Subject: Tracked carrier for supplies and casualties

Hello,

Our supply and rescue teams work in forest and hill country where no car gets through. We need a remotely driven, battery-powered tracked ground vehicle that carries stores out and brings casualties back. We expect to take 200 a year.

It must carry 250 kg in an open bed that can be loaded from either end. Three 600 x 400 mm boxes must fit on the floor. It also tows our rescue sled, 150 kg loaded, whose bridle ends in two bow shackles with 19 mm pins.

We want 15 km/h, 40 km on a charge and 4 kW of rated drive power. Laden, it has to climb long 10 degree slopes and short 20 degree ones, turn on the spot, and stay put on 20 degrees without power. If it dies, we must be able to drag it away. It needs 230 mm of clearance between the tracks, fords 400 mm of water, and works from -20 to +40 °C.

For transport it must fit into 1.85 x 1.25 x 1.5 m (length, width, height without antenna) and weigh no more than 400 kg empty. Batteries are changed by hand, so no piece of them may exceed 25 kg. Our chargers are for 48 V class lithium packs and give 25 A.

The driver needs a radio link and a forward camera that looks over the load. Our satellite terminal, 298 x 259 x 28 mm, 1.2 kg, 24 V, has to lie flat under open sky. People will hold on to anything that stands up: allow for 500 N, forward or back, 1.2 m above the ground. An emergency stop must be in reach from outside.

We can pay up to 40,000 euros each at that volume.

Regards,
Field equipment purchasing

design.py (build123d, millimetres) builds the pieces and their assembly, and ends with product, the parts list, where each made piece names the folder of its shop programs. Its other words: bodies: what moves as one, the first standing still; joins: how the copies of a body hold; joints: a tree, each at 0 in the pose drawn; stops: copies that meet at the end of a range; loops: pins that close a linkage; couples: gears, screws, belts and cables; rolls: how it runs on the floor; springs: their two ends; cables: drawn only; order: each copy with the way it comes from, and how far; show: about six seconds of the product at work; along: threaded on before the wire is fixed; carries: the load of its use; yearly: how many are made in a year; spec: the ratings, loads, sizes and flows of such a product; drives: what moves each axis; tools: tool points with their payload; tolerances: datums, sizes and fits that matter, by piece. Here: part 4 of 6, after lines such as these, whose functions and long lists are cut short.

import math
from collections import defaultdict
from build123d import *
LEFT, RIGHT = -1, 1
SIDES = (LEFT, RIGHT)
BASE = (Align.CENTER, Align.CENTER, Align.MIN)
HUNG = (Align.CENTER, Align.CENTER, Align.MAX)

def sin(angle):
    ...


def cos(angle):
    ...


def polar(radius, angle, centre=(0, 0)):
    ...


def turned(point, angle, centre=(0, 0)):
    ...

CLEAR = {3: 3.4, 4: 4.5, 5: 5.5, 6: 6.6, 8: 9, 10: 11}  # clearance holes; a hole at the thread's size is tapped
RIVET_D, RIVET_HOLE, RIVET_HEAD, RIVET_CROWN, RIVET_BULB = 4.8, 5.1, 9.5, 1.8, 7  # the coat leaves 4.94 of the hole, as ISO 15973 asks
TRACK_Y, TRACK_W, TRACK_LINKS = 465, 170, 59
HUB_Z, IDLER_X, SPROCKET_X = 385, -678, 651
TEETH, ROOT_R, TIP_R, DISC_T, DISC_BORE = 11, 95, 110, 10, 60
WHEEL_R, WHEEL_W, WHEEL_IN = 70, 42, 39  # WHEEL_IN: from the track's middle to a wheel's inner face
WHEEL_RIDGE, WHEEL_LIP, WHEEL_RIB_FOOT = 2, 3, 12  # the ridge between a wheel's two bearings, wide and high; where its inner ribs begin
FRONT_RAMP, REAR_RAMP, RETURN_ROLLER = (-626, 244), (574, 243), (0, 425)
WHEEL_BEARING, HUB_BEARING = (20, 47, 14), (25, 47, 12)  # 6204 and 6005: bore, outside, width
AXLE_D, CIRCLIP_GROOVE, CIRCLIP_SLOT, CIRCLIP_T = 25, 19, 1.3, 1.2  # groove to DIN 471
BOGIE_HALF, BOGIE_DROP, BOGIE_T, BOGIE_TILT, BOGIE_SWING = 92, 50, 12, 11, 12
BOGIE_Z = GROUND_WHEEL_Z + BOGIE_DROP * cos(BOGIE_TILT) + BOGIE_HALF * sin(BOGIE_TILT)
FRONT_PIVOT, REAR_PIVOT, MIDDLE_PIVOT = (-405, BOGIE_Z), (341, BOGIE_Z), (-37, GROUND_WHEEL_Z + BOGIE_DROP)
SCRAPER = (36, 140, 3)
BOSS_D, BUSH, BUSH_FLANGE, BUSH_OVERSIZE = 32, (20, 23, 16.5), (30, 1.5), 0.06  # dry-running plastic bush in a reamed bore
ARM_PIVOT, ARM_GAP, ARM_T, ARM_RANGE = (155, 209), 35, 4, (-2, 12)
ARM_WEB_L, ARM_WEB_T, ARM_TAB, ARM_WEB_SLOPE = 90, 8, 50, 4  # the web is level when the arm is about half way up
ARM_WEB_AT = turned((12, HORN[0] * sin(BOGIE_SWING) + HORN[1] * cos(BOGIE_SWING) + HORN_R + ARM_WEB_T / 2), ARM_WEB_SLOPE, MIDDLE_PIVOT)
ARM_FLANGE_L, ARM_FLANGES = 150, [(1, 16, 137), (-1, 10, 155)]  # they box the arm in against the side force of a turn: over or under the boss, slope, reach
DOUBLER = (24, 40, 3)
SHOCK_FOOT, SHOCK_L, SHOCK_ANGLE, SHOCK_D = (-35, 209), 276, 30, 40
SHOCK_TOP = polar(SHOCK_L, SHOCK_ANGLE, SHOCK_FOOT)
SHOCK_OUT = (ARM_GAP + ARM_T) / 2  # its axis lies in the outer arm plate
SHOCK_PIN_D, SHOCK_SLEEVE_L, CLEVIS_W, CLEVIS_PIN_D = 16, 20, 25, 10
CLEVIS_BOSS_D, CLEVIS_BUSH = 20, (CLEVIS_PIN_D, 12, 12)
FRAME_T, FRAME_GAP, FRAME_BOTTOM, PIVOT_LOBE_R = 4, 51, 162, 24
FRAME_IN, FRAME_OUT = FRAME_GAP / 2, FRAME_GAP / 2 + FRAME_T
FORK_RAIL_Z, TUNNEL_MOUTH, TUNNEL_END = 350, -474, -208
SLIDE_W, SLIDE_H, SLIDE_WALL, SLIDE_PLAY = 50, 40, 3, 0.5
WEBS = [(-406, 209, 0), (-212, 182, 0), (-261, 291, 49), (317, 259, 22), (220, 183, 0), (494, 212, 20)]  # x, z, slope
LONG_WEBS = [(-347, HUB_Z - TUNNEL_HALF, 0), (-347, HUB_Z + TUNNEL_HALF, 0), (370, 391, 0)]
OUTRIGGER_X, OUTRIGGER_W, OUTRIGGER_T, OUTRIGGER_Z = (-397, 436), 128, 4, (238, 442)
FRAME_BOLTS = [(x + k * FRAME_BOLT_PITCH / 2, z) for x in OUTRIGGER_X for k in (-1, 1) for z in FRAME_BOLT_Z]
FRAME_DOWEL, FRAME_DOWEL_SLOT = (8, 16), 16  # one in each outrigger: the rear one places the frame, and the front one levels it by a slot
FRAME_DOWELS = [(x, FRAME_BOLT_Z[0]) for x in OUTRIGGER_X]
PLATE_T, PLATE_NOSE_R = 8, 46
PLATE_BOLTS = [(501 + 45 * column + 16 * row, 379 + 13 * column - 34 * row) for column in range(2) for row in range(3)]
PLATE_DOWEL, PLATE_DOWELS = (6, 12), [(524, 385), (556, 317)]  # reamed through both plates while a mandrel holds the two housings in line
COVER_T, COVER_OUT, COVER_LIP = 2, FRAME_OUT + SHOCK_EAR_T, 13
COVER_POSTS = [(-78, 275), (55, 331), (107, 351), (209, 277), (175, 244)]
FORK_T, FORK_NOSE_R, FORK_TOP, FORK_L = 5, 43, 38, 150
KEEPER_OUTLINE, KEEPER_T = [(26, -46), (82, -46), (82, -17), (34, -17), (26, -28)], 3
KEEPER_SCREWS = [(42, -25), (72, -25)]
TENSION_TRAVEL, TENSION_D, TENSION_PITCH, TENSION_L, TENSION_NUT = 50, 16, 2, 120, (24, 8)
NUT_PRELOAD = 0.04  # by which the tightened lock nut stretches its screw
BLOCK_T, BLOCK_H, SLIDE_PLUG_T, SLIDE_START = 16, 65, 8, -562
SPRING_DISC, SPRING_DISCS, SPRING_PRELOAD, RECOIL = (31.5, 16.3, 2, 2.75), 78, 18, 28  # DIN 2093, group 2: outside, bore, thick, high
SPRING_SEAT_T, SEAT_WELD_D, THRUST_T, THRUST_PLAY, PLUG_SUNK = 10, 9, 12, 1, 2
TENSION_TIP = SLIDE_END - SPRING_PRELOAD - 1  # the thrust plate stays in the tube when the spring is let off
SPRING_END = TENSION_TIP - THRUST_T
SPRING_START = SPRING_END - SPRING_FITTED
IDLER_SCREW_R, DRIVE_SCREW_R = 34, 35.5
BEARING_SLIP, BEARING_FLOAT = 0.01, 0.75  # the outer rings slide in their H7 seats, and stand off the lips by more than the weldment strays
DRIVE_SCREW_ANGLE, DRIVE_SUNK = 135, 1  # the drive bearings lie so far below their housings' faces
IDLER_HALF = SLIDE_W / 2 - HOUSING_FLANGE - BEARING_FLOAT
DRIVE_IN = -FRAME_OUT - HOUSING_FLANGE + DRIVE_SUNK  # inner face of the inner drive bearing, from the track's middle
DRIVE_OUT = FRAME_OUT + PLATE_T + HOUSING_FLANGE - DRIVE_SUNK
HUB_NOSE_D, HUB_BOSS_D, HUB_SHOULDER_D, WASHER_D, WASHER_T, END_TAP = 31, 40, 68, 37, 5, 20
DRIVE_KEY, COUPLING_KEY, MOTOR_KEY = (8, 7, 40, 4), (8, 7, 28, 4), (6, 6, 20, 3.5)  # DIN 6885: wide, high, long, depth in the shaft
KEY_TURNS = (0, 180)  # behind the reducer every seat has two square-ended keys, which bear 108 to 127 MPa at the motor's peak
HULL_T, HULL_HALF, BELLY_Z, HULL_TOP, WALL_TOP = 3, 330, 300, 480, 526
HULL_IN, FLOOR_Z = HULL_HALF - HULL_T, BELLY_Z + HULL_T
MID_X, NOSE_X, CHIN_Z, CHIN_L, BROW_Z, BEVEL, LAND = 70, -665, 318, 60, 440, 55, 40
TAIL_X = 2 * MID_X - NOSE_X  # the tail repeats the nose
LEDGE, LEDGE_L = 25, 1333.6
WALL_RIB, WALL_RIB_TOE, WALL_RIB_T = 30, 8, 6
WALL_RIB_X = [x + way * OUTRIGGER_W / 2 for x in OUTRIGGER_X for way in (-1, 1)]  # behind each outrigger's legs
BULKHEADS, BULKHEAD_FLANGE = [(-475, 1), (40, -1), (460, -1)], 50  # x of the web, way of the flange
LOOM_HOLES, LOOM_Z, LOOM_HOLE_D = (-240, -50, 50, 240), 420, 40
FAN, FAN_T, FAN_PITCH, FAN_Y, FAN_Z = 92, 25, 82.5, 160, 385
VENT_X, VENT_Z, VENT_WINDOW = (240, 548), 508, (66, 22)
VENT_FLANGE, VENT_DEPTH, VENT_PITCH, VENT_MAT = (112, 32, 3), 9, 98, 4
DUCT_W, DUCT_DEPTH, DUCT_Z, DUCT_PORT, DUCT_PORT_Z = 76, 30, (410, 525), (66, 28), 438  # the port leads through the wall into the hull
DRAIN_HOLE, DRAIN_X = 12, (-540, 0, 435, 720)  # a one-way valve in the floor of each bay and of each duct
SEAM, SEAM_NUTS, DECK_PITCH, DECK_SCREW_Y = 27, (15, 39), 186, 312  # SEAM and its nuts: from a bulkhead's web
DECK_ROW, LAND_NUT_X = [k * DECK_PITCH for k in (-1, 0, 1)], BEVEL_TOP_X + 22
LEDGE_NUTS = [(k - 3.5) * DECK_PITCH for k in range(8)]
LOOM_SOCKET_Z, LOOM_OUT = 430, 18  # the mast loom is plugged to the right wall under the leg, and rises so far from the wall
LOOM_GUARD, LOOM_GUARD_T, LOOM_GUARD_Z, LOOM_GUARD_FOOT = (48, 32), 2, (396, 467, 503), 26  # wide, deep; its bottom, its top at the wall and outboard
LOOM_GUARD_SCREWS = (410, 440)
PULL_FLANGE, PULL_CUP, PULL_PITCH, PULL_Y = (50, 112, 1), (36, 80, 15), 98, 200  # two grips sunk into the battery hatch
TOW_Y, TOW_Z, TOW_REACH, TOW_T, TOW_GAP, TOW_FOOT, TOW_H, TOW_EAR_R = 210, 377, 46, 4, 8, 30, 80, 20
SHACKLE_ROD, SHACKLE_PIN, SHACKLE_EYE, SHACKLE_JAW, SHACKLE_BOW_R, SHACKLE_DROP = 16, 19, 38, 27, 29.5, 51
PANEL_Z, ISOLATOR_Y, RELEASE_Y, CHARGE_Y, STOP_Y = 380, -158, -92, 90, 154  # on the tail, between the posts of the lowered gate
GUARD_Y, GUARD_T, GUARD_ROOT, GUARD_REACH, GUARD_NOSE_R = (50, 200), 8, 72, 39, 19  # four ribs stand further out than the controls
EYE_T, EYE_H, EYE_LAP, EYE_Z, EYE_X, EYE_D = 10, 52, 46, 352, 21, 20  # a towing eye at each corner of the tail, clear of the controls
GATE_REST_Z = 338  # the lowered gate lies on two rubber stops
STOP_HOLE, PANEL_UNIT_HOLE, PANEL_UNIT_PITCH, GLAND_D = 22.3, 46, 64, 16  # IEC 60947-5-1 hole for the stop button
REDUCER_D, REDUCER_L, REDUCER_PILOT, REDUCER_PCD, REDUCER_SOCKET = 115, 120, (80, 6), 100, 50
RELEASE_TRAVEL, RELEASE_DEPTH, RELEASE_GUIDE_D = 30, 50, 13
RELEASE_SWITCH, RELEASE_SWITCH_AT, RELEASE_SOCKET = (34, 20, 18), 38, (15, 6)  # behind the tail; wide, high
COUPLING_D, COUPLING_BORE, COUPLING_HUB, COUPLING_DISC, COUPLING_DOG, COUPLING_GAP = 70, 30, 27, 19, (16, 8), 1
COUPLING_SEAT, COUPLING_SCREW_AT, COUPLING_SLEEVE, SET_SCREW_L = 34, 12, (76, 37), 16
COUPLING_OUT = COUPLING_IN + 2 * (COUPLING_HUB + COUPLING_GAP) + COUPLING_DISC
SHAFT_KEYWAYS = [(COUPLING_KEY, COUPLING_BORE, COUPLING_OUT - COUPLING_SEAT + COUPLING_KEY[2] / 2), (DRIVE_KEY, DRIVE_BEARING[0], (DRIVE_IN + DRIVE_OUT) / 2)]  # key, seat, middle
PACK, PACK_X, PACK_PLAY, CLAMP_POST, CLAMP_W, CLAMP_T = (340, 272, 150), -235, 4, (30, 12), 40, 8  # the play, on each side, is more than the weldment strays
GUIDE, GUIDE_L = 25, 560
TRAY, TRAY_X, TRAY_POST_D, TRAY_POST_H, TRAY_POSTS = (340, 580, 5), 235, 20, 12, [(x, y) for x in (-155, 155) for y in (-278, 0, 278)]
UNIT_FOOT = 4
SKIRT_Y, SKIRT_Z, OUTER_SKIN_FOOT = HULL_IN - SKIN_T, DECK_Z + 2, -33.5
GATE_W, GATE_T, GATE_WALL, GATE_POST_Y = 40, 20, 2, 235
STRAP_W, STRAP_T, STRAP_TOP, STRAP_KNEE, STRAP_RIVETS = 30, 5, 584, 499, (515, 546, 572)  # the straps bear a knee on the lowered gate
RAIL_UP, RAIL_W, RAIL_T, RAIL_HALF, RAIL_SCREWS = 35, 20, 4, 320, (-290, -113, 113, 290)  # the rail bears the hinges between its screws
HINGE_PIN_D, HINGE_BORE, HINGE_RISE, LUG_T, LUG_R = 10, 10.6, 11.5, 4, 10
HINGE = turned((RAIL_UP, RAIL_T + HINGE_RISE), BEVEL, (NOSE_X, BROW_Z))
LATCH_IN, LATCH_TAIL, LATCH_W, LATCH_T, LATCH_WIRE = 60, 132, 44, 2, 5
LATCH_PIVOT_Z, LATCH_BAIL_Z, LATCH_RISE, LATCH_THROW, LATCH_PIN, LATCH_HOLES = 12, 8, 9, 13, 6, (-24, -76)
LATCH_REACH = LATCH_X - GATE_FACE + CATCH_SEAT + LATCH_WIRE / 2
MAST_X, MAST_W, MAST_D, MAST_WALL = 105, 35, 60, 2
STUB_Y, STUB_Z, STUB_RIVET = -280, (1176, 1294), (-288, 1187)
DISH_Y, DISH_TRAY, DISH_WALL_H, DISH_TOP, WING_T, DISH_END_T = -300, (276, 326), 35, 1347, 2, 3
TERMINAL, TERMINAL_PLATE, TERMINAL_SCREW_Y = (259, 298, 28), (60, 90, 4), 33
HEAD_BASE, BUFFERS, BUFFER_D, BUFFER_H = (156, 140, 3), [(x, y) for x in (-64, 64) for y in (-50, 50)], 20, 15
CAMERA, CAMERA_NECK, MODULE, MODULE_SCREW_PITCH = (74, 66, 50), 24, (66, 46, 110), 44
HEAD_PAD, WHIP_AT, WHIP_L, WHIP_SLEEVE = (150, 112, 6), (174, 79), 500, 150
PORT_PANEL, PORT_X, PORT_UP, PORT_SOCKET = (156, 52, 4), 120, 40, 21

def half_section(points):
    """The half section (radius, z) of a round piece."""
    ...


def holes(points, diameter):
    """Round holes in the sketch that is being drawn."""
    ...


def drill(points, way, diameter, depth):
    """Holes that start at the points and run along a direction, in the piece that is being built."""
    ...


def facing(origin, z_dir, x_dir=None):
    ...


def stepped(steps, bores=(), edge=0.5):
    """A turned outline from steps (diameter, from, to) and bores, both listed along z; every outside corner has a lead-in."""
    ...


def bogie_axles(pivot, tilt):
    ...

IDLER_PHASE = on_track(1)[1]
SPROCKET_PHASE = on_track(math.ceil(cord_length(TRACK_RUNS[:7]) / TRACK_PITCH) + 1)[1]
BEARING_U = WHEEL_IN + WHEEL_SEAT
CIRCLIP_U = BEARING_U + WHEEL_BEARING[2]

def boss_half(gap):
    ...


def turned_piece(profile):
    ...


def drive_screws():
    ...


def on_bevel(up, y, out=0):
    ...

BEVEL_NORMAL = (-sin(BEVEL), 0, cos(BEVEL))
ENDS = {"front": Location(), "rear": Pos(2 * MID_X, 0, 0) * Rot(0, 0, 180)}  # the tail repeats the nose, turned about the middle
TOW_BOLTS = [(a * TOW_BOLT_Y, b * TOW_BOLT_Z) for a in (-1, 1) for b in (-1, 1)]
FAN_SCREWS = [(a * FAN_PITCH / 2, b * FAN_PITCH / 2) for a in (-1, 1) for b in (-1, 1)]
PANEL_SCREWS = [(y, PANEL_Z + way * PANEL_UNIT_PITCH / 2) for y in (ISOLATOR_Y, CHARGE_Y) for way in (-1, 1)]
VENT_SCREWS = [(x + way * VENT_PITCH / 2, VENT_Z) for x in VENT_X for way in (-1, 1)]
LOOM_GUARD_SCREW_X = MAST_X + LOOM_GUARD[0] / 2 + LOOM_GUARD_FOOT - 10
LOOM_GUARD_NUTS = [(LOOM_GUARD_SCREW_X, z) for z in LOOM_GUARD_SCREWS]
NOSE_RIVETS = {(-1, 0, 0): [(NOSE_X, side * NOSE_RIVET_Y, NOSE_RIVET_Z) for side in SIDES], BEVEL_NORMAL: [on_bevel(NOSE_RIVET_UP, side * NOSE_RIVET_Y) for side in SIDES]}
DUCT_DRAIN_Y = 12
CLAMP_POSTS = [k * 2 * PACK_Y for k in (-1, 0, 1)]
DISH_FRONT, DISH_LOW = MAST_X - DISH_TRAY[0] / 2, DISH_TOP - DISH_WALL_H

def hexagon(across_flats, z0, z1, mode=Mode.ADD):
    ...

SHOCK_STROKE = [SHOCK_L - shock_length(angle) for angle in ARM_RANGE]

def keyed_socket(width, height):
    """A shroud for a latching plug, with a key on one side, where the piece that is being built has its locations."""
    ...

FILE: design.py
def make_release_switch():
    """It is clamped round the guide, and is closed only while the handle is right home; its socket points along x."""
    high, wide, long = RELEASE_SWITCH
    with BuildPart() as switch:
        with Locations(((high - wide) / 2, 0, 0)):
            Box(high, wide, long)
        Cylinder(RELEASE_GUIDE_D / 2, long, mode=Mode.SUBTRACT)
        with Locations(facing((high - wide / 2, 0, 0), (1, 0, 0), (0, 0, 1))):
            keyed_socket(*RELEASE_SOCKET)
    return switch.part


def make_release_handle():
    with BuildPart() as handle:
        revolve(half_section(stepped([(10, -RELEASE_TRAVEL - 11, -RELEASE_TRAVEL - 5), (7, -RELEASE_TRAVEL - 5, 22)])), Axis.Z)
        with BuildSketch(Plane.XY.offset(21)):
            SlotOverall(56, 14)
        extrude(amount=10)
    return handle.part


def make_vent():
    """The bed's skirt lies under z = 0 and y points up; its blades shed rain, and the filter mat lies behind them."""
    wide, high = VENT_WINDOW
    with BuildPart() as vent:
        with BuildSketch():
            RectangleRounded(*VENT_FLANGE[:2], 6)
            holes([(way * VENT_PITCH / 2, 0) for way in (-1, 1)], CLEAR[5])
        extrude(amount=VENT_FLANGE[2])
        with BuildSketch():
            RectangleRounded(wide + 6, high + 6, 5)
        extrude(amount=VENT_DEPTH)
        Box(wide, high, VENT_DEPTH, align=BASE, mode=Mode.SUBTRACT)
        with Locations((0, 0, (VENT_DEPTH + VENT_MAT) / 2)), GridLocations(1, high / 4, 1, 4):
            Box(wide + 2, 1, VENT_DEPTH - VENT_MAT, rotation=(45, 0, 0))
    return vent.part


def make_vent_mat():
    with BuildPart() as mat:
        Box(*VENT_WINDOW, VENT_MAT, align=BASE)
    return mat.part


def make_hatch_pull():
    """A closed cup with a lip for the fingers; the hatch lies under z = 0."""
    wide, long, deep = PULL_CUP
    with BuildPart() as pull:
        with BuildSketch():
            RectangleRounded(*PULL_FLANGE[:2], 6)
            holes([(0, way * PULL_PITCH / 2) for way in (-1, 1)], RIVET_HOLE)
        extrude(amount=PULL_FLANGE[2])
        with BuildSketch():
            RectangleRounded(wide, long, 6)
        extrude(amount=-deep)
        with BuildSketch():
            RectangleRounded(wide - 2, long - 2, 5)
        extrude(amount=1 - deep, mode=Mode.SUBTRACT)
        with BuildSketch():
            with Locations((5, 0)):
                RectangleRounded(wide - 12, long - 2, 5)
        extrude(amount=PULL_FLANGE[2], mode=Mode.SUBTRACT)
    return pull.part


LOOM_PLUG_ARM = 32


def make_loom_socket():
    """IEC 61076-2-101 M12 face above the wall, thread through it."""
    with BuildPart() as socket:
        hexagon(20, 0, 3)
        revolve(half_section(stepped([(GLAND_D, -12, 1), (12, 1, 10)])), Axis.Z)
    return socket.part


def make_loom_plug():
    """It screws on to the socket, and its arm points up, along y."""
    with BuildPart() as plug:
        revolve(half_section(stepped([(15, 3, 11), (14, 11, LOOM_OUT + 7)])), Axis.Z)
        with Locations(facing((0, 0, LOOM_OUT), (0, 1, 0))):
            Cylinder(6, LOOM_PLUG_ARM, align=BASE)
        drill([(0, 0, 3)], (0, 0, 1), 12, 7)
    return plug.part


PLUG_NECK, PLUG_ARM, PLUG_ANGLE = 24, 34, 40


def make_port_socket():
    return turned_piece(stepped([(PORT_SOCKET, -13, 0), (PORT_SOCKET + 7, 0, 3), (PORT_SOCKET - 1, 3, 11)]))


def make_port_plug():
    """It screws on to the socket, and its arm slants outward and down, toward -y."""
    with BuildPart() as plug:
        revolve(half_section(stepped([(26, 3, 16), (20, 16, PLUG_NECK)])), Axis.Z)
        with Locations((0, 0, PLUG_NECK)):
            Sphere(10.5)
        arm = Plane((0, 0, PLUG_NECK), x_dir=(1, 0, 0), z_dir=(0, -sin(PLUG_ANGLE), cos(PLUG_ANGLE)))
        revolve(arm * half_section(stepped([(18, 0, 18), (22, 18, PLUG_ARM)], edge=1.5)), Axis(arm.origin, arm.z_dir))
        drill([(0, 0, 3)], (0, 0, 1), PORT_SOCKET - 1, 8)
    return plug.part


def make_camera():
    """Its back lies on the panel at z = 0; lens and lamp look along z from under a hood."""
    wide, high, long = CAMERA
    with BuildPart() as camera:
        with BuildSketch():
            RectangleRounded(wide, high, 10)
        with BuildSketch(Plane.XY.offset(long)):
            RectangleRounded(wide - 8, high - 8, 12)
        loft()
        with BuildSketch(Plane.XY.offset(long)):
            RectangleRounded(wide - 16, high - 16, 9)
        extrude(amount=-5, mode=Mode.SUBTRACT)
        Cylinder(CAMERA_NECK / 2, 16, align=HUNG)
        drill([(way * MODULE_SCREW_PITCH / 2, 0, 0) for way in (-1, 1)], (0, 0, 1), 4, 8)
    return camera.part


def make_camera_window():
    wide, high, long = CAMERA
    with BuildPart() as window:
        with BuildSketch(Plane.XY.offset(long - 5)):
            RectangleRounded(wide - 16, high - 16, 9)
        extrude(amount=1.5)
        with BuildSketch(Plane.XY.offset(long - 3.5)):
            with Locations((0, 8)):
                Circle(11)
            with Locations((0, -14)):
                RectangleRounded(30, 10, 2)
        extrude(amount=1.5)
    return window.part


def make_head_module():
    """It hangs on the radio panel at z = 0, and its sockets are at the far end."""
    with BuildPart() as module:
        Box(*MODULE, align=BASE)
        fillet(module.edges().filter_by(Axis.Z), 5)
        drill([(way * MODULE_SCREW_PITCH / 2, 0, 0) for way in (-1, 1)], (0, 0, 1), 4, 8)
    return module.part


def make_whip_base():
    collar = WHIP_SLEEVE - 34
    return turned_piece(stepped([(GLAND_D, -12, 0), (22, 0, collar - 3), (27, collar - 3, collar + 3), (20, collar + 3, WHIP_SLEEVE)], edge=1))


def make_whip_rod():
    return turned_piece(stepped([(15, WHIP_SLEEVE, WHIP_L)], edge=1.5))


TERMINAL_Z, TERMINAL_PLATE_TOP = DISH_LOW + DISH_END_T, STUB_Z[1] + TERMINAL_PLATE[2]


def make_satellite_terminal():
    """Its underside is z = 0; the mounting boss below has the socket."""
    boss = TERMINAL_Z - TERMINAL_PLATE_TOP
    with BuildPart() as terminal:
        Box(*TERMINAL, align=BASE)
        fillet(terminal.edges().filter_by(Axis.Z), 8)
        with Locations((0, STUB_Y - DISH_Y + 12, 0)):
            Box(TERMINAL_PLATE[0], TERMINAL_PLATE[1] + 24, boss, align=HUNG)
        drill([(0, STUB_Y - DISH_Y + way * TERMINAL_SCREW_Y, -boss) for way in (-1, 1)], (0, 0, 1), 6, 12)
    return terminal.part


def make_buffer_stud():
    return turned_piece(stepped([(6, -18, 0), (BUFFER_D, 0, 2)], edge=0.4))


def make_buffer_rubber():
    return turned_piece(stepped([(BUFFER_D - 1, 2, BUFFER_H - 2)]))


# ================================================================ bought: shackles, pins and latches
SHACKLE_HALF = SHACKLE_JAW / 2 + SHACKLE_ROD


def make_shackle_bow():
    """The pin lies along y and the bow hangs down; the eye at +y is tapped."""
    leg = (SHACKLE_JAW + SHACKLE_ROD) / 2
    lean = math.degrees(math.asin((SHACKLE_BOW_R - leg) / SHACKLE_DROP))
    waist = polar(SHACKLE_BOW_R, lean, (0, -SHACKLE_DROP))
    with BuildPart() as bow:
        with BuildLine(Plane.YZ) as path:
            Line((leg + 1, -8), waist)
            ThreePointArc(waist, (0, -SHACKLE_DROP - SHACKLE_BOW_R), (-waist[0], waist[1]))
            Line((-waist[0], waist[1]), (-leg - 1, -8))
        with BuildSketch(Plane(path.line @ 0, z_dir=path.line % 0)):
            Circle(SHACKLE_ROD / 2 - 0.5)
        sweep(path=path.line)
        for way in (-1, 1):
            eye = Plane((0, way * SHACKLE_JAW / 2, 0), z_dir=(0, way, 0))
            revolve(eye * half_section(stepped([(SHACKLE_EYE, 0, SHACKLE_ROD + 3)], edge=2)), Axis.Y)
        drill([(0, -2 * SHACKLE_HALF, 0)], (0, 1, 0), SHACKLE_PIN, 4 * SHACKLE_HALF)
    return bow.part


def make_shackle_pin():
    collar = -SHACKLE_HALF - 3
    with BuildPart() as pin:
        revolve(Plane.ZX * half_section(stepped([(SHACKLE_PIN + 7, collar - 5, collar), (SHACKLE_PIN, collar, SHACKLE_HALF + 5)], edge=1)), Axis.Y)
        with BuildSketch():
            with Locations((0, collar - 11)):
                SlotOverall(22, 20, rotation=90)
                Circle(3.5, mode=Mode.SUBTRACT)
        extrude(amount=4, both=True)
    return pin.part


def make_shackle_isolator():
    """A ribbed sleeve that clips round the bottom of the bow."""
    centre = Plane((0, 0, -SHACKLE_DROP), x_dir=(0, -sin(72), -cos(72)), z_dir=(1, 0, 0))
    with BuildPart() as isolator:
        with Locations(centre.location):
            Torus(SHACKLE_BOW_R, 12.5, major_angle=144, align=None)
            with PolarLocations(SHACKLE_BOW_R, 7, 6, 132, endpoint=True):
                Cylinder(14.5, 3.5, rotation=(90, 0, 0))
            Torus(SHACKLE_BOW_R, SHACKLE_ROD / 2 - 0.5, mode=Mode.SUBTRACT)
    return isolator.part


def make_shackle_washer():
    thick = (SHACKLE_JAW - TOW_GAP) / 2 - TOW_T - 0.5
    return turned_piece(stepped([(SHACKLE_EYE + 2, 0, thick)], [(SHACKLE_PIN + 0.4, 0, thick)]))


LUG_OUT = STRAP_W / 2 + 0.5 + LUG_T
PIN_TIP, PIN_HEAD, PIN_WIRE, PIN_LOOP = -LUG_OUT - 11, (14, 10), 2.5, 46


def make_hinge_pin():
    with BuildPart() as pin:
        revolve(half_section(stepped([(HINGE_PIN_D, PIN_TIP, LUG_OUT), (PIN_HEAD[0], LUG_OUT, LUG_OUT + PIN_HEAD[1])], edge=1)), Axis.Z)
        drill([(0, 0, LUG_OUT + PIN_HEAD[1] / 2)], (1, 0, 0), PIN_WIRE - 0.2, PIN_HEAD[0])
    return pin.part


def make_pin_wire():
    """The spring loop of a wire-lock pin: from its head round to an eye on its tip."""
    eye, head, tip = (HINGE_PIN_D + PIN_WIRE) / 2, LUG_OUT + PIN_HEAD[1] / 2, -LUG_OUT - PIN_WIRE / 2 - 0.1
    with BuildPart() as wire:
        with BuildLine(Plane.XZ) as path:
            FilletPolyline((0, head), (PIN_LOOP, head), (PIN_LOOP, tip), (eye, tip), radius=20)
        with BuildSketch(Plane(path.line @ 0, z_dir=path.line % 0)):
            Circle(PIN_WIRE / 2 - 0.1)
        sweep(path=path.line)
        with Locations((0, 0, tip)):
            Torus(eye, PIN_WIRE / 2)
    return wire.part


LEVER_W = LATCH_W - 2 * LATCH_WIRE - 2


def make_latch_base():
    """Its back lies on the rim at z = 0; the bail reaches along x."""
    wide, ear = LEVER_W - 2 * LATCH_T - 0.3, LATCH_RISE - LATCH_T - 0.3
    with BuildPart() as base:
        with BuildSketch(Plane.XZ):
            with Locations((0, LATCH_PIVOT_Z)):
                Circle(ear)
            Rectangle(2 * ear, LATCH_PIVOT_Z, align=(Align.CENTER, Align.MIN))
        extrude(amount=wide / 2, both=True)
        Box(3 * ear, wide - 2 * LATCH_T, 4 * LATCH_PIVOT_Z, mode=Mode.SUBTRACT)
        with BuildSketch():
            with Locations((ear, 0)):
                Rectangle(ear + 10 - LATCH_HOLES[1], wide, align=(Align.MAX, Align.CENTER))
            holes([(x, 0) for x in LATCH_HOLES], RIVET_HOLE)
        extrude(amount=LATCH_T)
        with BuildSketch(Plane.XZ):  # the tongue for a padlock or a safety pin
            with Locations((sum(LATCH_HOLES) / 2, 0)):
                Rectangle(11, LATCH_PIVOT_Z + LATCH_RISE + 4, align=(Align.CENTER, Align.MIN))
            with Locations((sum(LATCH_HOLES) / 2, LATCH_PIVOT_Z + LATCH_RISE + 4)):
                Circle(5.5)
                Circle(3, mode=Mode.SUBTRACT)
        extrude(amount=LATCH_T / 2, both=True)
        with Locations(Pos(0, 0, LATCH_PIVOT_Z) * Rot(90, 0, 0)):
            Cylinder(LATCH_PIN / 2, LEVER_W + 1)
    return base.part


def make_latch_lever():
    top, tongue = LATCH_PIVOT_Z + LATCH_RISE, sum(LATCH_HOLES) / 2
    with BuildPart() as lever:
        with BuildSketch(Plane.XZ):
            with Locations((0, LATCH_PIVOT_Z)):
                Circle(LATCH_RISE)
            Polygon((0, top), (-LATCH_TAIL, top), (-LATCH_TAIL, top - 4), (-70, top - 8), (-62, 0), (-48, 0), (-44, 4), (0, LATCH_PIVOT_Z - LATCH_RISE), align=None)
            holes([(0, LATCH_PIVOT_Z)], LATCH_PIN + 0.1)
            holes([(-LATCH_THROW, LATCH_BAIL_Z)], LATCH_WIRE + 0.1)
        extrude(amount=LEVER_W / 2, both=True)
        with Locations((0, 0, top - LATCH_T)):
            Box(3 * LATCH_TAIL, LEVER_W - 2 * LATCH_T, 2 * top, align=HUNG, mode=Mode.SUBTRACT)
        with Locations((0, 0, top)):
            Box(4 * LATCH_RISE, LEVER_W - 2 * LATCH_T, 3 * LATCH_T, mode=Mode.SUBTRACT)
        with Locations((tongue - 2, 0, top)):
            Box(20, LATCH_T + 1, 3 * LATCH_T, mode=Mode.SUBTRACT)
    return lever.part


def make_latch_bail():
    half, inner = (LATCH_W - LATCH_WIRE) / 2, LEVER_W / 2 - LATCH_T
    with BuildPart() as bail:
        with BuildLine(Plane.XY.offset(LATCH_BAIL_Z)) as path:
            FilletPolyline((-LATCH_THROW, -inner), (-LATCH_THROW, -half), (LATCH_REACH, -half), (LATCH_REACH, half), (-LATCH_THROW, half), (-LATCH_THROW, inner), radius=3)
        with BuildSketch(Plane(path.line @ 0, z_dir=path.line % 0)):
            Circle(LATCH_WIRE / 2)
        sweep(path=path.line)
    return bail.part


# ================================================================ where every copy stands, what it moves with, and when it goes in
PLACES, BODIES = defaultdict(list), defaultdict(list, hull=[])
JOINS, JOINTS, STOPS, LOOPS, COUPLES, SPRINGS, DRIVES, ROAD_WHEELS = ([] for _ in range(8))
ORDER = []
SIDE_NAME = {LEFT: "left", RIGHT: "right"}
UP, DOWN, AHEAD, ASTERN, FORWARD_ROLL = (0, 0, 1), (0, 0, -1), (-1, 0, 0), (1, 0, 0), (0, -1, 0)


def xyz(*vector):
    return [round(value, 4) + 0.0 for value in Vector(*vector)]


def aim(at, way=UP):
    """A direction of a placed piece, in the vehicle's frame."""
    return (at * Pos(way)).position - at.position


def place(piece, at, body="hull"):
    PLACES[piece].append(at)
    copy = f"{piece}-{len(PLACES[piece])}"
    BODIES[body].append(copy)
    return copy


def put(steps, copies, *moves):
    """One step of assembly; the moves lead from the copies' place outward."""
    if len(moves) > 1:
        steps.append({"put": list(copies), "path": [xyz(move) for move in moves]})
    elif moves:
        steps.append({"put": list(copies), "from": xyz(Vector(moves[0]).normalized()), "travel": round(Vector(moves[0]).length)})
    else:
        steps.append({"put": list(copies)})


def join(kind, copies, others):
    JOINS.extend([copy, other, kind] for copy in copies for other in others)


def fit(steps, piece, places, way=None, travel=300, body="hull", **joins):
    """Copies of one piece go in together. Unless a way is given, each comes along its own z."""
    copies, batches = [place(piece, at, body) for at in places], defaultdict(list)
    for copy, at in zip(copies, places):
        batches[tuple(xyz(way or aim(at)))].append(copy)
    for direction, batch in batches.items():
        put(steps, batch, *([Vector(direction).normalized() * travel] if steps else []))
    for kind, others in joins.items():
        join(kind, copies, others)
    return copies


def bring(steps, name, group, *moves):
    """What was built aside goes in as a whole."""
    steps.append({"group": name, "steps": group})
    put(steps, [f"@{name}"], *moves)


def hinge(name, on, at, axis, **words):
    JOINTS.append({"name": name, "type": "hinge", "on": on, "moves": name, "at": xyz(at), "axis": xyz(axis), **words})


def slide(name, on, at, axis, travel, **words):
    JOINTS.append({"name": name, "type": "slide", "on": on, "moves": name, "at": xyz(at), "axis": xyz(axis), "range": list(travel), **words})


def stop(joint, at, *between):
    STOPS.append({"joint": joint, "at": at, "between": list(between)})


def rivet(steps, grip, points, way, body="hull", frame=Location()):
    return fit(steps, f"Rivet, grip {grip}", [frame * facing(point, way) for point in points], travel=20, body=body)


def upright(y0, y1):
    """For a plate whose outline is given as (x, z), between two planes along the vehicle."""
    return Pos(0, max(y0, y1), 0) * Rot(90, 0, 0)


class Side:
    """Places on one track frame; u is measured outward from the track's middle."""

    def __init__(self, side):
        self.side, self.name = side, SIDE_NAME[side]
        self.out, self.inward = Vector(0, side, 0), Vector(0, -side, 0)

    def point(self, centre, u=0):
        return Vector(centre[0], self.side * (TRACK_Y + u), centre[1])

    def across(self, centre, u=0, way=1, angle=0):
        return facing(self.point(centre, u), self.out * way, (cos(angle), 0, sin(angle)))

    def plate(self, u0, u1, origin=(0, 0), angle=0):
        return upright(self.side * (TRACK_Y + u0), self.side * (TRACK_Y + u1)) * Pos(*origin) * Rot(0, 0, angle)

    def web(self, x, z, slope, thickness=FRAME_T):
        return facing(self.point((x, z)), (-self.side * sin(slope), 0, self.side * cos(slope)), (cos(slope), 0, sin(slope))) * Pos(0, 0, -thickness / 2)


# ---------------------------------------------------------------- running gear
def bush_pivot(steps, side, body, centre, gap, boss):
    for way in (-1, 1):
        fit(steps, "Bush", [side.across(centre, way * boss_half(gap), way)], body=body, press=boss)


def bogie(steps, side, name, pivot, tilt, gap, carrier):
    """A beam with two axles, on a sleeve; returns its beam and its axles."""
    own, size = [], "Long" if gap == FRAME_GAP else "Short"
    beam = fit(own, "Bogie beam", [side.plate(-BOGIE_T / 2, BOGIE_T / 2, pivot, tilt)], body=name)
    boss = fit(own, f"{size} boss", [side.across(pivot)], body=name, weld=beam)
    axles = fit(own, "Axle", [side.across(centre) for centre in bogie_axles(pivot, tilt)], body=name, weld=beam)
    under = turned((0, -BOGIE_DROP), tilt, pivot)
    fit(own, "Scraper", [side.web(*under, tilt, SCRAPER[2])], (sin(tilt), 0, -cos(tilt)), body=name, weld=beam)
    bush_pivot(own, side, name, pivot, gap, boss)
    fit(own, f"{size} sleeve", [side.across(pivot)], body=carrier)
    bring(steps, name, own, (0, 0, -250))
    return beam, axles


def pivot_bolt(steps, side, bolt, centre, head_u, nut_u, body="hull"):
    fit(steps, bolt, [side.across(centre, head_u)], body=body)
    fit(steps, "Lock nut M10", [side.across(centre, -nut_u, -1)], body=body)

def frame_weldment(steps, side):
    inner = fit(steps, "Inner frame plate", [side.plate(-FRAME_OUT, -FRAME_IN)])
    between = fit(steps, "Frame web", [side.web(*web) for web in WEBS], side.out)
    between += fit(steps, "Long frame web", [side.web(*web) for web in LONG_WEBS], side.out)
    between += fit(steps, "Axle", [side.across(centre) for centre in (FRONT_RAMP, REAR_RAMP, RETURN_ROLLER)])
    block = fit(steps, "Tension block", [facing(side.point((TUNNEL_END - BLOCK_T, HUB_Z)), ASTERN, (0, 1, 0))], side.out)
    fit(steps, "Shock post", [side.across(SHOCK_TOP, -FRAME_IN)], weld=inner)
    outer = fit(steps, "Outer frame plate", [side.plate(FRAME_IN, FRAME_OUT)], side.out)
    join("weld", between + block, inner + outer)
    fit(steps, "Cover post", [side.across(centre, FRAME_OUT) for centre in COVER_POSTS], weld=outer)
    fit(steps, "Shock ear", [side.plate(FRAME_OUT, COVER_OUT)], side.out, weld=outer)
    fit(steps, "Pivot doubler", [side.plate(FRAME_OUT, FRAME_OUT + DOUBLER[2], ARM_PIVOT)], side.out, weld=outer)
    return outer[0], block[0]


def suspension(steps, side, outer):
    """Two bogies pivot in the frame; the middle one hangs on a leading arm under an air shock. Returns the axles' carriers."""
    limit = math.degrees(math.atan2(BOGIE_DROP, BOGIE_HALF) - math.asin((BOGIE_Z - FRAME_BOTTOM + AXLE_D / 2) / math.hypot(BOGIE_HALF, BOGIE_DROP)))
    carriers = []
    for end, pivot, tilt in (("front", FRONT_PIVOT, -BOGIE_TILT), ("rear", REAR_PIVOT, BOGIE_TILT)):
        name, swing = f"{side.name} {end} bogie", [round(way * limit - tilt, 1) for way in (-1, 1)]
        _, axles = bogie(steps, side, name, pivot, tilt, FRAME_GAP, "hull")
        pivot_bolt(steps, side, "Button screw M10x75", pivot, FRAME_OUT, FRAME_OUT)
        hinge(name, "hull", side.point(pivot), FORWARD_ROLL, range=swing, holds_by="load")
        for at, axle in zip(swing, axles):
            stop(name, at, axle, outer)
        carriers += [(centre, name) for centre in bogie_axles(pivot, tilt)]

    shock, piston, along = f"{side.name} shock", f"{side.name} shock rod", Vector(cos(SHOCK_ANGLE), 0, sin(SHOCK_ANGLE))
    at = facing(side.point(SHOCK_FOOT, SHOCK_OUT), along, (along.Z, 0, -along.X))
    body, can, rod = place("Shock body", at, shock), place("Shock air can", at, shock), place("Shock rod", at, piston)
    put(steps, [body, can, rod, place("Shock sleeve", side.across(SHOCK_TOP, FRAME_OUT - SHOCK_SLEEVE_L))], along * -32, side.out * 300)
    hinge(shock, "hull", side.point(SHOCK_TOP, SHOCK_OUT), FORWARD_ROLL)
    slide(piston, shock, at.position, along, [round(end, 2) for end in SHOCK_STROKE])

    arm, middle, own, face = f"{side.name} arm", f"{side.name} middle bogie", [], ARM_GAP / 2 + ARM_T
    plates = fit(own, "Arm plate", [side.plate(-face, -ARM_GAP / 2)], body=arm)
    web = fit(own, "Arm web", [side.web(*ARM_WEB_AT, ARM_WEB_SLOPE, ARM_WEB_T)], side.out, body=arm)
    boss = fit(own, "Long boss", [side.across(ARM_PIVOT)], body=arm)
    on_boss = [side.web(*turned((ARM_FLANGE_L / 2 - reach, way * (BOSS_D + ARM_T) / 2), slope, ARM_PIVOT), slope, ARM_T) for way, slope, reach in ARM_FLANGES]
    flanges = fit(own, "Arm flange", on_boss, side.out, body=arm)
    plates += fit(own, "Arm plate", [side.plate(ARM_GAP / 2, face)], side.out, body=arm)
    join("weld", web + boss + flanges, plates)
    eye = fit(own, "Clevis boss", [side.across(SHOCK_FOOT, SHOCK_OUT)], body=arm, weld=plates[1:])
    fit(own, "Clevis bush", [side.across(SHOCK_FOOT, SHOCK_OUT - CLEVIS_BUSH[2] / 2)], body=arm, press=eye)
    bush_pivot(own, side, arm, ARM_PIVOT, FRAME_GAP, boss)
    fit(own, "Long sleeve", [side.across(ARM_PIVOT)])
    beam, _ = bogie(own, side, middle, MIDDLE_PIVOT, 0, ARM_GAP, arm)
    pivot_bolt(own, side, "Button screw M10x60", MIDDLE_PIVOT, face, face, arm)
    bring(steps, arm, own, (0, 0, -300))
    pivot_bolt(steps, side, "Bolt M10x80", ARM_PIVOT, FRAME_OUT + DOUBLER[2], FRAME_OUT)
    cheek = SHOCK_OUT - CLEVIS_W / 2
    fit(steps, "Clevis screw", [side.across(SHOCK_FOOT, cheek)], body=piston)
    put(steps, [place("Lock nut M8", side.across(SHOCK_FOOT, cheek, -1), piston)], side.inward * 15, (0, 0, 30), side.inward * 200)
    swing = [ARM_WEB_SLOPE + way * BOGIE_SWING for way in (-1, 1)]
    # The air spring in the shock holds the arm against the ground's push
    hinge(arm, "hull", side.point(ARM_PIVOT), (0, 1, 0), range=list(ARM_RANGE), holds_by="load")
    hinge(middle, arm, side.point(MIDDLE_PIVOT), FORWARD_ROLL, range=swing, after={arm: ARM_RANGE[1] - 2}, holds_by="load")
    LOOPS.append({"between": [piston, arm], "at": xyz(at.position), "axis": xyz(FORWARD_ROLL)})
    for lift, tilt in zip(ARM_RANGE, swing):
        stop(arm, lift, rod, body)
        stop(middle, tilt, *beam, *web)

    fit(steps, f"{side.name.title()} shock cover", [side.plate(COVER_OUT, COVER_OUT + COVER_T)], side.out)
    fit(steps, "Button screw M6x12, thread lock", [side.across(centre, COVER_OUT + COVER_T) for centre in COVER_POSTS])
    fit(steps, "Button screw M10x50, thread lock", [side.across(SHOCK_TOP, COVER_OUT + COVER_T)])
    return carriers + [(centre, middle) for centre in bogie_axles(MIDDLE_PIVOT, 0)]


def hub_bearing(steps, kind, at, carrier, wheel):
    put(steps, [place(f"{kind} bearing inner ring", at, wheel), place(f"{kind} bearing outer ring", at, carrier)], aim(at, DOWN) * 100)


def keys(steps, shaft, keyways, body):
    """Each is laid over its keyway, pushed home along it and pressed down."""
    for key, seat, z in keyways:
        for turn in KEY_TURNS:
            at = shaft * Rot(0, 0, turn) * facing((seat / 2 - key[3], 0, z), ASTERN, UP)
            put(steps, [place("Drive key" if key == DRIVE_KEY else "Coupling key", at, body)], aim(at) * (key[3] + 1), aim(shaft) * 4, aim(at) * 25)


def coupling_hub(steps, at, body):
    fit(steps, "Coupling hub", [at], travel=100, body=body)
    key_top = COUPLING_BORE / 2 + COUPLING_KEY[1] - COUPLING_KEY[3]
    fit(steps, "Set screw M8x16, thread lock", [at * Rot(0, 0, turn) * facing((key_top + SET_SCREW_L, 0, COUPLING_SCREW_AT), ASTERN) for turn in KEY_TURNS], travel=40, body=body)


def shaft_end(steps, side, centre, u, way, body):
    fit(steps, "End washer", [side.across(centre, u, way)], body=body)
    fit(steps, "Bolt M10x20, thread lock", [side.across(centre, u + way * WASHER_T, way)], body=body)


def end_wheel(side, hub_piece, centre, phase, body):
    own = []
    hub = fit(own, hub_piece, [side.across(centre, angle=phase)], body=body)
    disc = fit(own, "Sprocket", [side.across(centre, -DISC_T / 2, angle=phase)], side.inward, body=body, weld=hub)
    return own, disc[0]


def idler(steps, side, block):
    """The idler turns in a fork whose tube slides in the frame. The tension screw pushes it forward through the recoil spring."""
    fork, wheel, plunger, screw, lock = (f"{side.name} {name}" for name in ("fork", "idler", "plunger", "tension screw", "lock nut"))
    own, centre, cheek = [], (IDLER_X, HUB_Z), SLIDE_W / 2

    def in_tunnel(x):
        return facing(side.point((x, HUB_Z)), ASTERN, (0, 1, 0))

    bar = fit(own, "Slide tube", [in_tunnel(SLIDE_START)], body=fork)
    fit(own, "Spring seat", [in_tunnel(SPRING_START - SPRING_SEAT_T)], AHEAD, body=fork, weld=bar)
    plug = fit(own, "Slide plug", [in_tunnel(SLIDE_START + PLUG_SUNK)], AHEAD, body=fork, weld=bar)
    for way in (-1, 1):
        fit(own, "Fork plate", [side.plate(way * cheek, way * (cheek + FORK_T), centre)], side.out * way, body=fork, weld=bar)
    for way in (-1, 1):
        unit, at = [], side.across(centre, way * IDLER_HALF, way)
        fit(unit, "Idler housing", [at * Pos(0, 0, BEARING_FLOAT)], body=fork)
        hub_bearing(unit, "Hub", at, fork, wheel)
        bring(own, f"{wheel} bearing {way + 2}", unit, side.inward * way * 10, (-200, 0, 0))
        fit(own, "Button screw M5x10, thread lock", [side.across((IDLER_X + dx, HUB_Z), way * (cheek + FORK_T), way) for dx in (-IDLER_SCREW_R, IDLER_SCREW_R)], body=fork)
    welded, disc = end_wheel(side, "Idler hub", centre, IDLER_PHASE, wheel)
    bring(own, wheel, welded, (-300, 0, 0))
    fit(own, "Idler shaft", [side.across(centre)], body=wheel)
    for way in (-1, 1):
        shaft_end(own, side, centre, way * (IDLER_HALF + HUB_BEARING[2]), way, wheel)
    greased = []
    thrust = fit(greased, "Thrust plate", [in_tunnel(SPRING_END)], body=plunger)
    rod = fit(greased, "Spring rod", [in_tunnel(SPRING_END)], AHEAD, body=plunger, press=thrust)
    spring = fit(greased, "Recoil spring", [in_tunnel(SPRING_START)], AHEAD, body=fork)
    bring(own, plunger, greased, (300, 0, 0))
    bring(steps, fork, own, (-500, 0, 0))
    for way in (-1, 1):
        outside = way * (cheek + FORK_T + KEEPER_T)
        fit(steps, "Fork keeper", [side.plate(way * (cheek + FORK_T), outside, centre)], side.out * way, body=fork)
        fit(steps, "Button screw M5x8, thread lock", [side.across((IDLER_X + x, HUB_Z + z), outside, way) for x, z in KEEPER_SCREWS], body=fork)

    own = []
    bolt = fit(own, "Tension screw", [facing(side.point((TENSION_TIP + TENSION_L, HUB_Z)), ASTERN, (0, 0, 1))], body=screw)
    nut = fit(own, "Tension lock nut", [facing(side.point((TUNNEL_END - NUT_PRELOAD, HUB_Z)), ASTERN, (0, 0, 1))], AHEAD, body=lock)
    bring(steps, screw, own, (TUNNEL_END - TENSION_TIP + 3, 0, 0), (0, 0, 200))
    turns, loose = (360 * travel / TENSION_PITCH for travel in (TENSION_TRAVEL + SPRING_PRELOAD, TENSION_TIP + TENSION_L - TUNNEL_END - TENSION_NUT[1]))
    # The fork follows the screw's tip under the track's pull, and the screw has 27 more to take up a stretched track
    slide(fork, "hull", side.point(centre), ASTERN, (0, TENSION_TRAVEL), after={screw: turns}, holds_by="load")
    stop(fork, TENSION_TRAVEL, *bar, block)
    slide(plunger, fork, side.point((SPRING_END, HUB_Z)), AHEAD, (0, RECOIL))
    stop(plunger, 0, *thrust, *bolt)
    stop(plunger, RECOIL, *rod, *plug)
    SPRINGS.append({"copy": spring[0], "from": [fork, xyz(side.point((SPRING_START, HUB_Z)))], "to": [plunger, xyz(side.point((SPRING_END, HUB_Z)))]})
    for name, on, end, words in ((screw, "hull", turns, {"after": {lock: 360}}), (lock, screw, loose, {})):
        JOINTS.append({"name": name, "type": "screw", "on": on, "moves": name, "at": xyz(side.point((TUNNEL_END, HUB_Z))), "axis": xyz(ASTERN),
                       "pitch": TENSION_PITCH, "range": [0, end], "holds_by": [*nut, block], **words})
    stop(lock, 0, *nut, block)
    stop(lock, loose, *nut, *bolt)
    hinge(wheel, fork, side.point(centre), FORWARD_ROLL)
    return wheel, disc


def sprocket(steps, side, outer):
    """The drive wheel runs in two bearings of its own. Dowels hold it within 1 of the reducer's axis, and an Oldham coupling takes up 1.4 and 2 degrees."""
    drive, centre = f"{side.name} drive", (SPROCKET_X, HUB_Z)
    plate = fit(steps, "Bearing plate", [side.plate(FRAME_OUT, FRAME_OUT + PLATE_T)], side.out)
    fit(steps, "Cap screw M8x25, thread lock", [side.across(bolt, FRAME_IN, -1) for bolt in PLATE_BOLTS])
    fit(steps, "Plate dowel", [side.across(pin, FRAME_IN) for pin in PLATE_DOWELS], press=[outer, *plate])
    welded, disc = end_wheel(side, "Drive hub", centre, SPROCKET_PHASE, drive)
    bring(steps, f"{side.name} sprocket", welded, side.inward * 2, (300, 0, 0))

    own, shaft = [], side.across(centre, angle=SPROCKET_PHASE)
    fit(own, "Drive shaft", [shaft], body=drive)
    for u, way, onto in ((DRIVE_IN, 1, own), (DRIVE_OUT, -1, steps)):
        unit, at = [], side.across(centre, u, way, DRIVE_SCREW_ANGLE)
        fit(unit, "Drive housing", [at * Pos(0, 0, -DRIVE_SUNK)])
        hub_bearing(unit, "Drive", at, "hull", drive)
        bring(onto, f"{drive} bearing {way + 2}", unit, side.out * 200)
        if onto is own:
            keys(own, shaft, SHAFT_KEYWAYS, drive)
            bring(steps, f"{drive} shaft", own, side.inward * 300)
        fit(steps, "Button screw M5x10, thread lock", [side.across(screw, u - way * DRIVE_SUNK, -way) for screw in drive_screws()])
    shaft_end(steps, side, centre, DRIVE_OUT, 1, drive)
    coupling_hub(steps, side.across(centre, COUPLING_OUT, -1, SPROCKET_PHASE), drive)
    hinge(drive, "hull", side.point(centre), FORWARD_ROLL)
    return drive, disc


def road_wheels(steps, side, carriers):
    """A pair on every axle. Each wheel has a sealed bearing on either side of the ridge in its hub, behind a circlip and a cap."""
    for way, row in ((1, "outer"), (-1, "inner")):
        circlips, caps, out = [], [], side.out * way
        for number, (centre, carrier) in enumerate(sorted(carriers), 1):
            name, own = f"{side.name} {row} wheel {number}", []
            back, spacer, seat, clip = (side.across(centre, way * u, way) for u in (WHEEL_IN, BEARING_U - WHEEL_RIDGE, BEARING_U, CIRCLIP_U))
            wheel = fit(own, "Wheel", [side.across(centre, way * WHEEL_IN, way, 90)], body=name)
            for at, pressed_from in ((back, -out), (seat, out)):
                put(own, rings := [place("Wheel bearing inner ring", at, carrier), place("Wheel bearing outer ring", at, name)], pressed_from * 50)
                join("press", rings[1:], wheel)
                if at is back:
                    fit(own, "Wheel spacer", [spacer], travel=50, body=carrier)
            bring(steps, name, own, out * 200)
            circlips.append(place("Circlip", clip, carrier))
            caps.append(place("Wheel cap", clip, name))
            join("snap", caps[-1:], wheel)
            hinge(name, carrier, seat.position, FORWARD_ROLL)
            ROAD_WHEELS.append(name)
        for copies in (circlips, caps):
            put(steps, copies, out * 200)


def running_gear(side):
    own = []
    outer, block = frame_weldment(own, side)
    carriers = suspension(own, side, outer) + [(centre, "hull") for centre in (FRONT_RAMP, REAR_RAMP, RETURN_ROLLER)]
    (front, idler_disc), (drive, disc) = idler(own, side, block), sprocket(own, side, outer)
    road_wheels(own, side, carriers)
    bring(ORDER, f"{side.name} track frame", own, side.out * 400)
    fit(ORDER, "Button screw M10x25", [side.across(bolt, -FRAME_IN) for bolt in FRAME_BOLTS])
    for bolt in FRAME_BOLTS:
        put(ORDER, [place("Lock nut M10", side.across(bolt, -FRAME_OUT - OUTRIGGER_T, -1))], side.inward * 25, (0, 0, 300))
    track = place("Track", Pos(0, side.side * TRACK_Y, 0))
    # It is bought endless, and is levered over the wheels from the side while the fork stands back
    ORDER.append({"put": [track], "in_place": "wound"})
    COUPLES.append({"follows": front, "drive": drive, "between": [idler_disc, disc], "belt": track})


# ---------------------------------------------------------------- hull and what is in it
def weld_nuts(piece, places, tub, inboard):
    """They go in from inside the tub, and are welded all round."""
    put(ORDER, nuts := [place(piece, at) for at in places], aim(places[0], DOWN) * 25, inboard * 120, (0, 0, 300))
    join("weld", tub, nuts)


def on_wall(side, x):
    """For a piece that stands on the outside of a wall, and is drawn for the right one."""
    return Pos(x, side * HULL_HALF, 0) * Rot(0, 0, 90 - 90 * side)


def hull():
    """Returns the guides and the posts of the battery bay."""
    tub = fit(ORDER, "Hull tub", [Location()])
    for end in ENDS.values():
        weld_nuts("Deck nut", [end * Pos(LAND_NUT_X, y, HULL_TOP) for y in DECK_ROW], tub, aim(end, ASTERN))
        weld_nuts("Wall nut", [end * facing(on_bevel(RAIL_UP, y), BEVEL_NORMAL) for y in RAIL_SCREWS], tub, aim(end, ASTERN))
    weld_nuts("Wall nut", [facing((TAIL_X, y, z), ASTERN) for y, z in PANEL_SCREWS], tub, Vector(AHEAD))
    fit(ORDER, "Tail guard", [Pos(TAIL_X, side * y + GUARD_T / 2, PANEL_Z) * Rot(90, 0, 0) for side in SIDES for y in GUARD_Y], ASTERN, weld=tub)
    walls, outriggers = [], []
    for side in SIDES:
        own = []
        wall = fit(own, f"{SIDE_NAME[side].title()} hull wall", [upright(side * HULL_IN, side * HULL_HALF)], weld=tub)
        fit(own, "Wall nut", [facing((x, side * HULL_IN, z), (0, -side, 0)) for x, z in VENT_SCREWS], (0, side, 0), weld=wall)
        if side == RIGHT:
            fit(own, "Wall nut", [facing((x, HULL_HALF, z), (0, 1, 0)) for x, z in LOOM_GUARD_NUTS], (0, -1, 0), weld=wall)
        for x in VENT_X:
            at = on_wall(side, x)
            duct = fit(own, "Air duct", [at], (0, side, 0), weld=wall)
            fit(own, "Duct cheek", [at * Plane.YZ.offset(edge).location for edge in (-DUCT_W / 2, DUCT_W / 2 - HULL_T)], (0, side, 0), weld=wall + duct)
        fit(own, "Tow eye", [Pos(TAIL_X, 0, EYE_Z) * upright(side * HULL_IN, side * (HULL_IN - EYE_T))], (0, -side, 0), weld=wall + tub)
        bring(ORDER, f"{SIDE_NAME[side]} wall", own, (0, side * 300, 0))
        walls += wall
    ribs = {side: fit(ORDER, "Wall rib", [facing((x + side * WALL_RIB_T / 2, side * HULL_IN, 0), (-side, 0, 0), (0, -side, 0)) for x in WALL_RIB_X], UP, weld=[wall])
            for side, wall in zip(SIDES, walls)}
    join("weld", tub, ribs[LEFT] + ribs[RIGHT])
    guides = fit(ORDER, "Pack guide", [facing((PACK_X + way * (PACK[0] / 2 + PACK_PLAY), way * GUIDE_L / 2, FLOOR_Z), (0, -way, 0), (way, 0, 0)) for way in (-1, 1)], UP, weld=tub)
    *under_seams, behind_tray = (Pos(x, 0, 0) * Rot(0, 0, 90 - 90 * way) for x, way in BULKHEADS)
    for number, at in enumerate(under_seams, 1):
        own = []
        web = fit(own, "Bulkhead", [at], weld=tub + walls)
        fit(own, "Deck nut", [at * Pos(x, y, HULL_TOP) for x in SEAM_NUTS for y in DECK_ROW], DOWN, weld=web)
        bring(ORDER, f"bulkhead {number}", own, (0, 0, 300))
    fit(ORDER, "Fan bulkhead", [behind_tray], UP, weld=tub + walls)
    for side, wall in zip(SIDES, walls):
        own = []
        ledge = fit(own, "Deck ledge", [facing((MID_X - side * LEDGE_L / 2, side * HULL_IN, HULL_TOP), (side, 0, 0), (0, -side, 0))], weld=[wall, *tub, *ribs[side]])
        fit(own, "Deck nut", [Pos(MID_X + x, side * DECK_SCREW_Y, HULL_TOP) for x in LEDGE_NUTS], DOWN, weld=ledge)
        bring(ORDER, f"{SIDE_NAME[side]} ledge", own, (0, 0, 300))
        outriggers += fit(ORDER, "Outrigger", [on_wall(side, x) for x in OUTRIGGER_X], (0, side, 0), weld=[wall])
    posts = fit(ORDER, "Clamp post", [Pos(PACK_X, y, FLOOR_Z) for y in CLAMP_POSTS], weld=tub)
    fit(ORDER, "Tray post", [Pos(TRAY_X + x, y, FLOOR_Z) for x, y in TRAY_POSTS], weld=tub)
    put(ORDER, backing := [place("Tow backing plate", facing((NOSE_X + HULL_T, side * TOW_Y, TOW_Z), ASTERN, (0, 1, 0))) for side in SIDES], (100, 0, 0), (0, 0, 300))
    join("weld", backing, tub)
    for outrigger, (side, pin) in zip(outriggers, [(side, pin) for side in SIDES for pin in FRAME_DOWELS]):
        fit(ORDER, "Frame dowel", [Side(side).across(pin, -FRAME_OUT - FRAME_DOWEL[1] / 2)], press=[outrigger])
    for name, end in ENDS.items():
        own = []
        rail = fit(own, "Hinge rail", [end * facing(on_bevel(RAIL_UP, 0), BEVEL_NORMAL, (0, 1, 0))])
        lugs = [facing((HINGE[0], side * GATE_POST_Y + y, HINGE[1]), (0, 1, 0), (-cos(BEVEL), 0, -sin(BEVEL))) for side in SIDES for y in (-LUG_OUT, LUG_OUT - LUG_T)]
        fit(own, "Hinge lug", [end * at for at in lugs], aim(end, BEVEL_NORMAL), weld=rail)
        bring(ORDER, f"{name} hinge rail", own, aim(end, BEVEL_NORMAL) * 300)
        fit(ORDER, "Button screw M5x10, thread lock", [end * facing(on_bevel(RAIL_UP, y, RAIL_T), BEVEL_NORMAL) for y in RAIL_SCREWS])
    return guides, posts


def tow_point(side):
    name, y = f"{SIDE_NAME[side]} shackle", side * TOW_Y
    fit(ORDER, "Tow bracket", [Pos(NOSE_X, y + way * TOW_GAP / 2, TOW_Z) * Rot(90 - 90 * way, 0, 0) for way in (-1, 1)], AHEAD)
    fit(ORDER, "Button screw M8x16, thread lock", [facing((NOSE_X - TOW_T, y + dy, TOW_Z + dz), AHEAD) for dy, dz in TOW_BOLTS])
    at = Pos(NOSE_X - TOW_REACH, y, TOW_Z) * Rot(0, 0, 180)
    fit(ORDER, "Shackle washer", [at * facing((0, way * (TOW_GAP / 2 + TOW_T + 0.25), 0), (0, way, 0)) for way in (-1, 1)], AHEAD, body=name)
    put(ORDER, [place("Shackle bow", at, name), place("Shackle isolator", at, name)], (-200, 0, 0))
    fit(ORDER, "Shackle pin", [at], (0, 1, 0), travel=100, body=name)
    hinge(name, "hull", at.position, (0, 1, 0), slack=True)


def tail_panel():
    def on_tail(y, out=0, z=PANEL_Z):
        return facing((TAIL_X + out, y, z), ASTERN, UP)

    def from_inside(piece, at):
        put(ORDER, [place(piece, at)], (-130, 0, 0), (0, 0, 300))

    put(ORDER, [body := place("Stop button body", on_tail(STOP_Y)), head := place("Stop button head", on_tail(STOP_Y), "stop button")], (200, 0, 0))
    from_inside("Stop button nut", on_tail(STOP_Y, -HULL_T) * Rot(180, 0, 0))
    from_inside("Stop button contacts", on_tail(STOP_Y))
    slide("stop button", "hull", on_tail(STOP_Y).position, AHEAD, (0, 5), holds_by=[head, body])
    for at in (0, 5):
        stop("stop button", at, head, body)
    put(ORDER, [body := place("Isolator body", on_tail(ISOLATOR_Y)), knob := place("Isolator knob", on_tail(ISOLATOR_Y), "isolator")], (200, 0, 0))
    hinge("isolator", "hull", on_tail(ISOLATOR_Y).position, ASTERN, range=[0, 90], holds_by=[knob, body])
    fit(ORDER, "Charge socket", [on_tail(CHARGE_Y)])
    fit(ORDER, "Button screw M5x10, thread lock", [on_tail(y, UNIT_FOOT, z) for y, z in PANEL_SCREWS])
    # Pulled out and turned, the handle holds both brakes open, so that the vehicle can be towed; its switch then keeps the contactor open
    put(ORDER, [body := place("Release body", on_tail(RELEASE_Y)), handle := place("Release handle", on_tail(RELEASE_Y), "brake release")], (200, 0, 0))
    from_inside("Release nut", on_tail(RELEASE_Y, -HULL_T) * Rot(180, 0, 0))
    from_inside("Release switch", on_tail(RELEASE_Y, -RELEASE_SWITCH_AT))
    slide("brake release", "hull", on_tail(RELEASE_Y).position, ASTERN, (0, RELEASE_TRAVEL), holds_by=[handle, body])
    for at in (0, RELEASE_TRAVEL):
        stop("brake release", at, handle, body)
    return fit(ORDER, "Gate bumper", [on_tail(side * GATE_POST_Y, z=GATE_REST_Z) for side in SIDES], glue=["Hull tub-1"])


LOOM_SOCKET_AT = facing((MAST_X, HULL_HALF, LOOM_SOCKET_Z), (0, 1, 0), AHEAD)


def wall_fittings():
    for normal, points in NOSE_RIVETS.items():
        rivet(ORDER, 3, points, normal)
    ducts = [on_wall(side, x) * Pos(0, DUCT_DRAIN_Y, DUCT_Z[0]) for side in SIDES for x in VENT_X]
    fit(ORDER, "Drain valve", [Pos(x, 0, BELLY_Z) for x in DRAIN_X] + ducts, DOWN, travel=30)
    fit(ORDER, "Loom socket", [LOOM_SOCKET_AT])
    put(ORDER, [place("Loom socket nut", LOOM_SOCKET_AT * facing((0, 0, -HULL_T), DOWN))], (0, -50, 0), (0, 0, 300))


def vents():
    for side in SIDES:
        for x in VENT_X:
            at = facing((x, side * SKIRT_Y, VENT_Z), (0, -side, 0), (side, 0, 0))
            put(ORDER, [place("Vent", at), place("Vent filter mat", at)], (0, -side * 100, 0))
        fit(ORDER, "Button screw M5x12, nylon patch", [facing((x, side * (SKIRT_Y - VENT_FLANGE[2]), z), (0, -side, 0)) for x, z in VENT_SCREWS], travel=100)


def loom_guard():
    put(ORDER, [place("Loom plug", LOOM_SOCKET_AT)], (0, 10, 0), (0, 0, -450))
    fit(ORDER, "Loom guard", [Pos(MAST_X, HULL_HALF, 0)], DOWN, travel=520)
    fit(ORDER, "Button screw M5x10, thread lock", [facing((LOOM_GUARD_SCREW_X, HULL_HALF + LOOM_GUARD_T, z), (0, 1, 0)) for z in LOOM_GUARD_SCREWS])


FAN_X = BULKHEADS[-1][0]


def fans():
    for side in SIDES:
        name, at = f"{SIDE_NAME[side]} fan", facing((FAN_X + FAN_T, side * FAN_Y, FAN_Z), AHEAD, (0, 1, 0))
        put(ORDER, [place("Fan frame", at), place("Fan rotor", at, name)], (0, 0, 300))
        for piece, x, way in (("Cap screw M4x35", FAN_X + FAN_T, ASTERN), ("Lock nut M4", FAN_X - HULL_T, AHEAD)):
            fit(ORDER, piece, [facing((x, side * FAN_Y + y, FAN_Z + z), way) for y, z in FAN_SCREWS], travel=60)
        hinge(name, "hull", at.position, ASTERN)
    for x, way in BULKHEADS[1:]:
        fit(ORDER, "Bulkhead grommet", [facing((x, y, LOOM_Z), (-way, 0, 0)) for y in LOOM_HOLES], travel=15)


def motor_at(side):
    return facing((SPROCKET_X, side * (HULL_IN - REDUCER_L), HUB_Z), (0, side, 0), ASTERN)
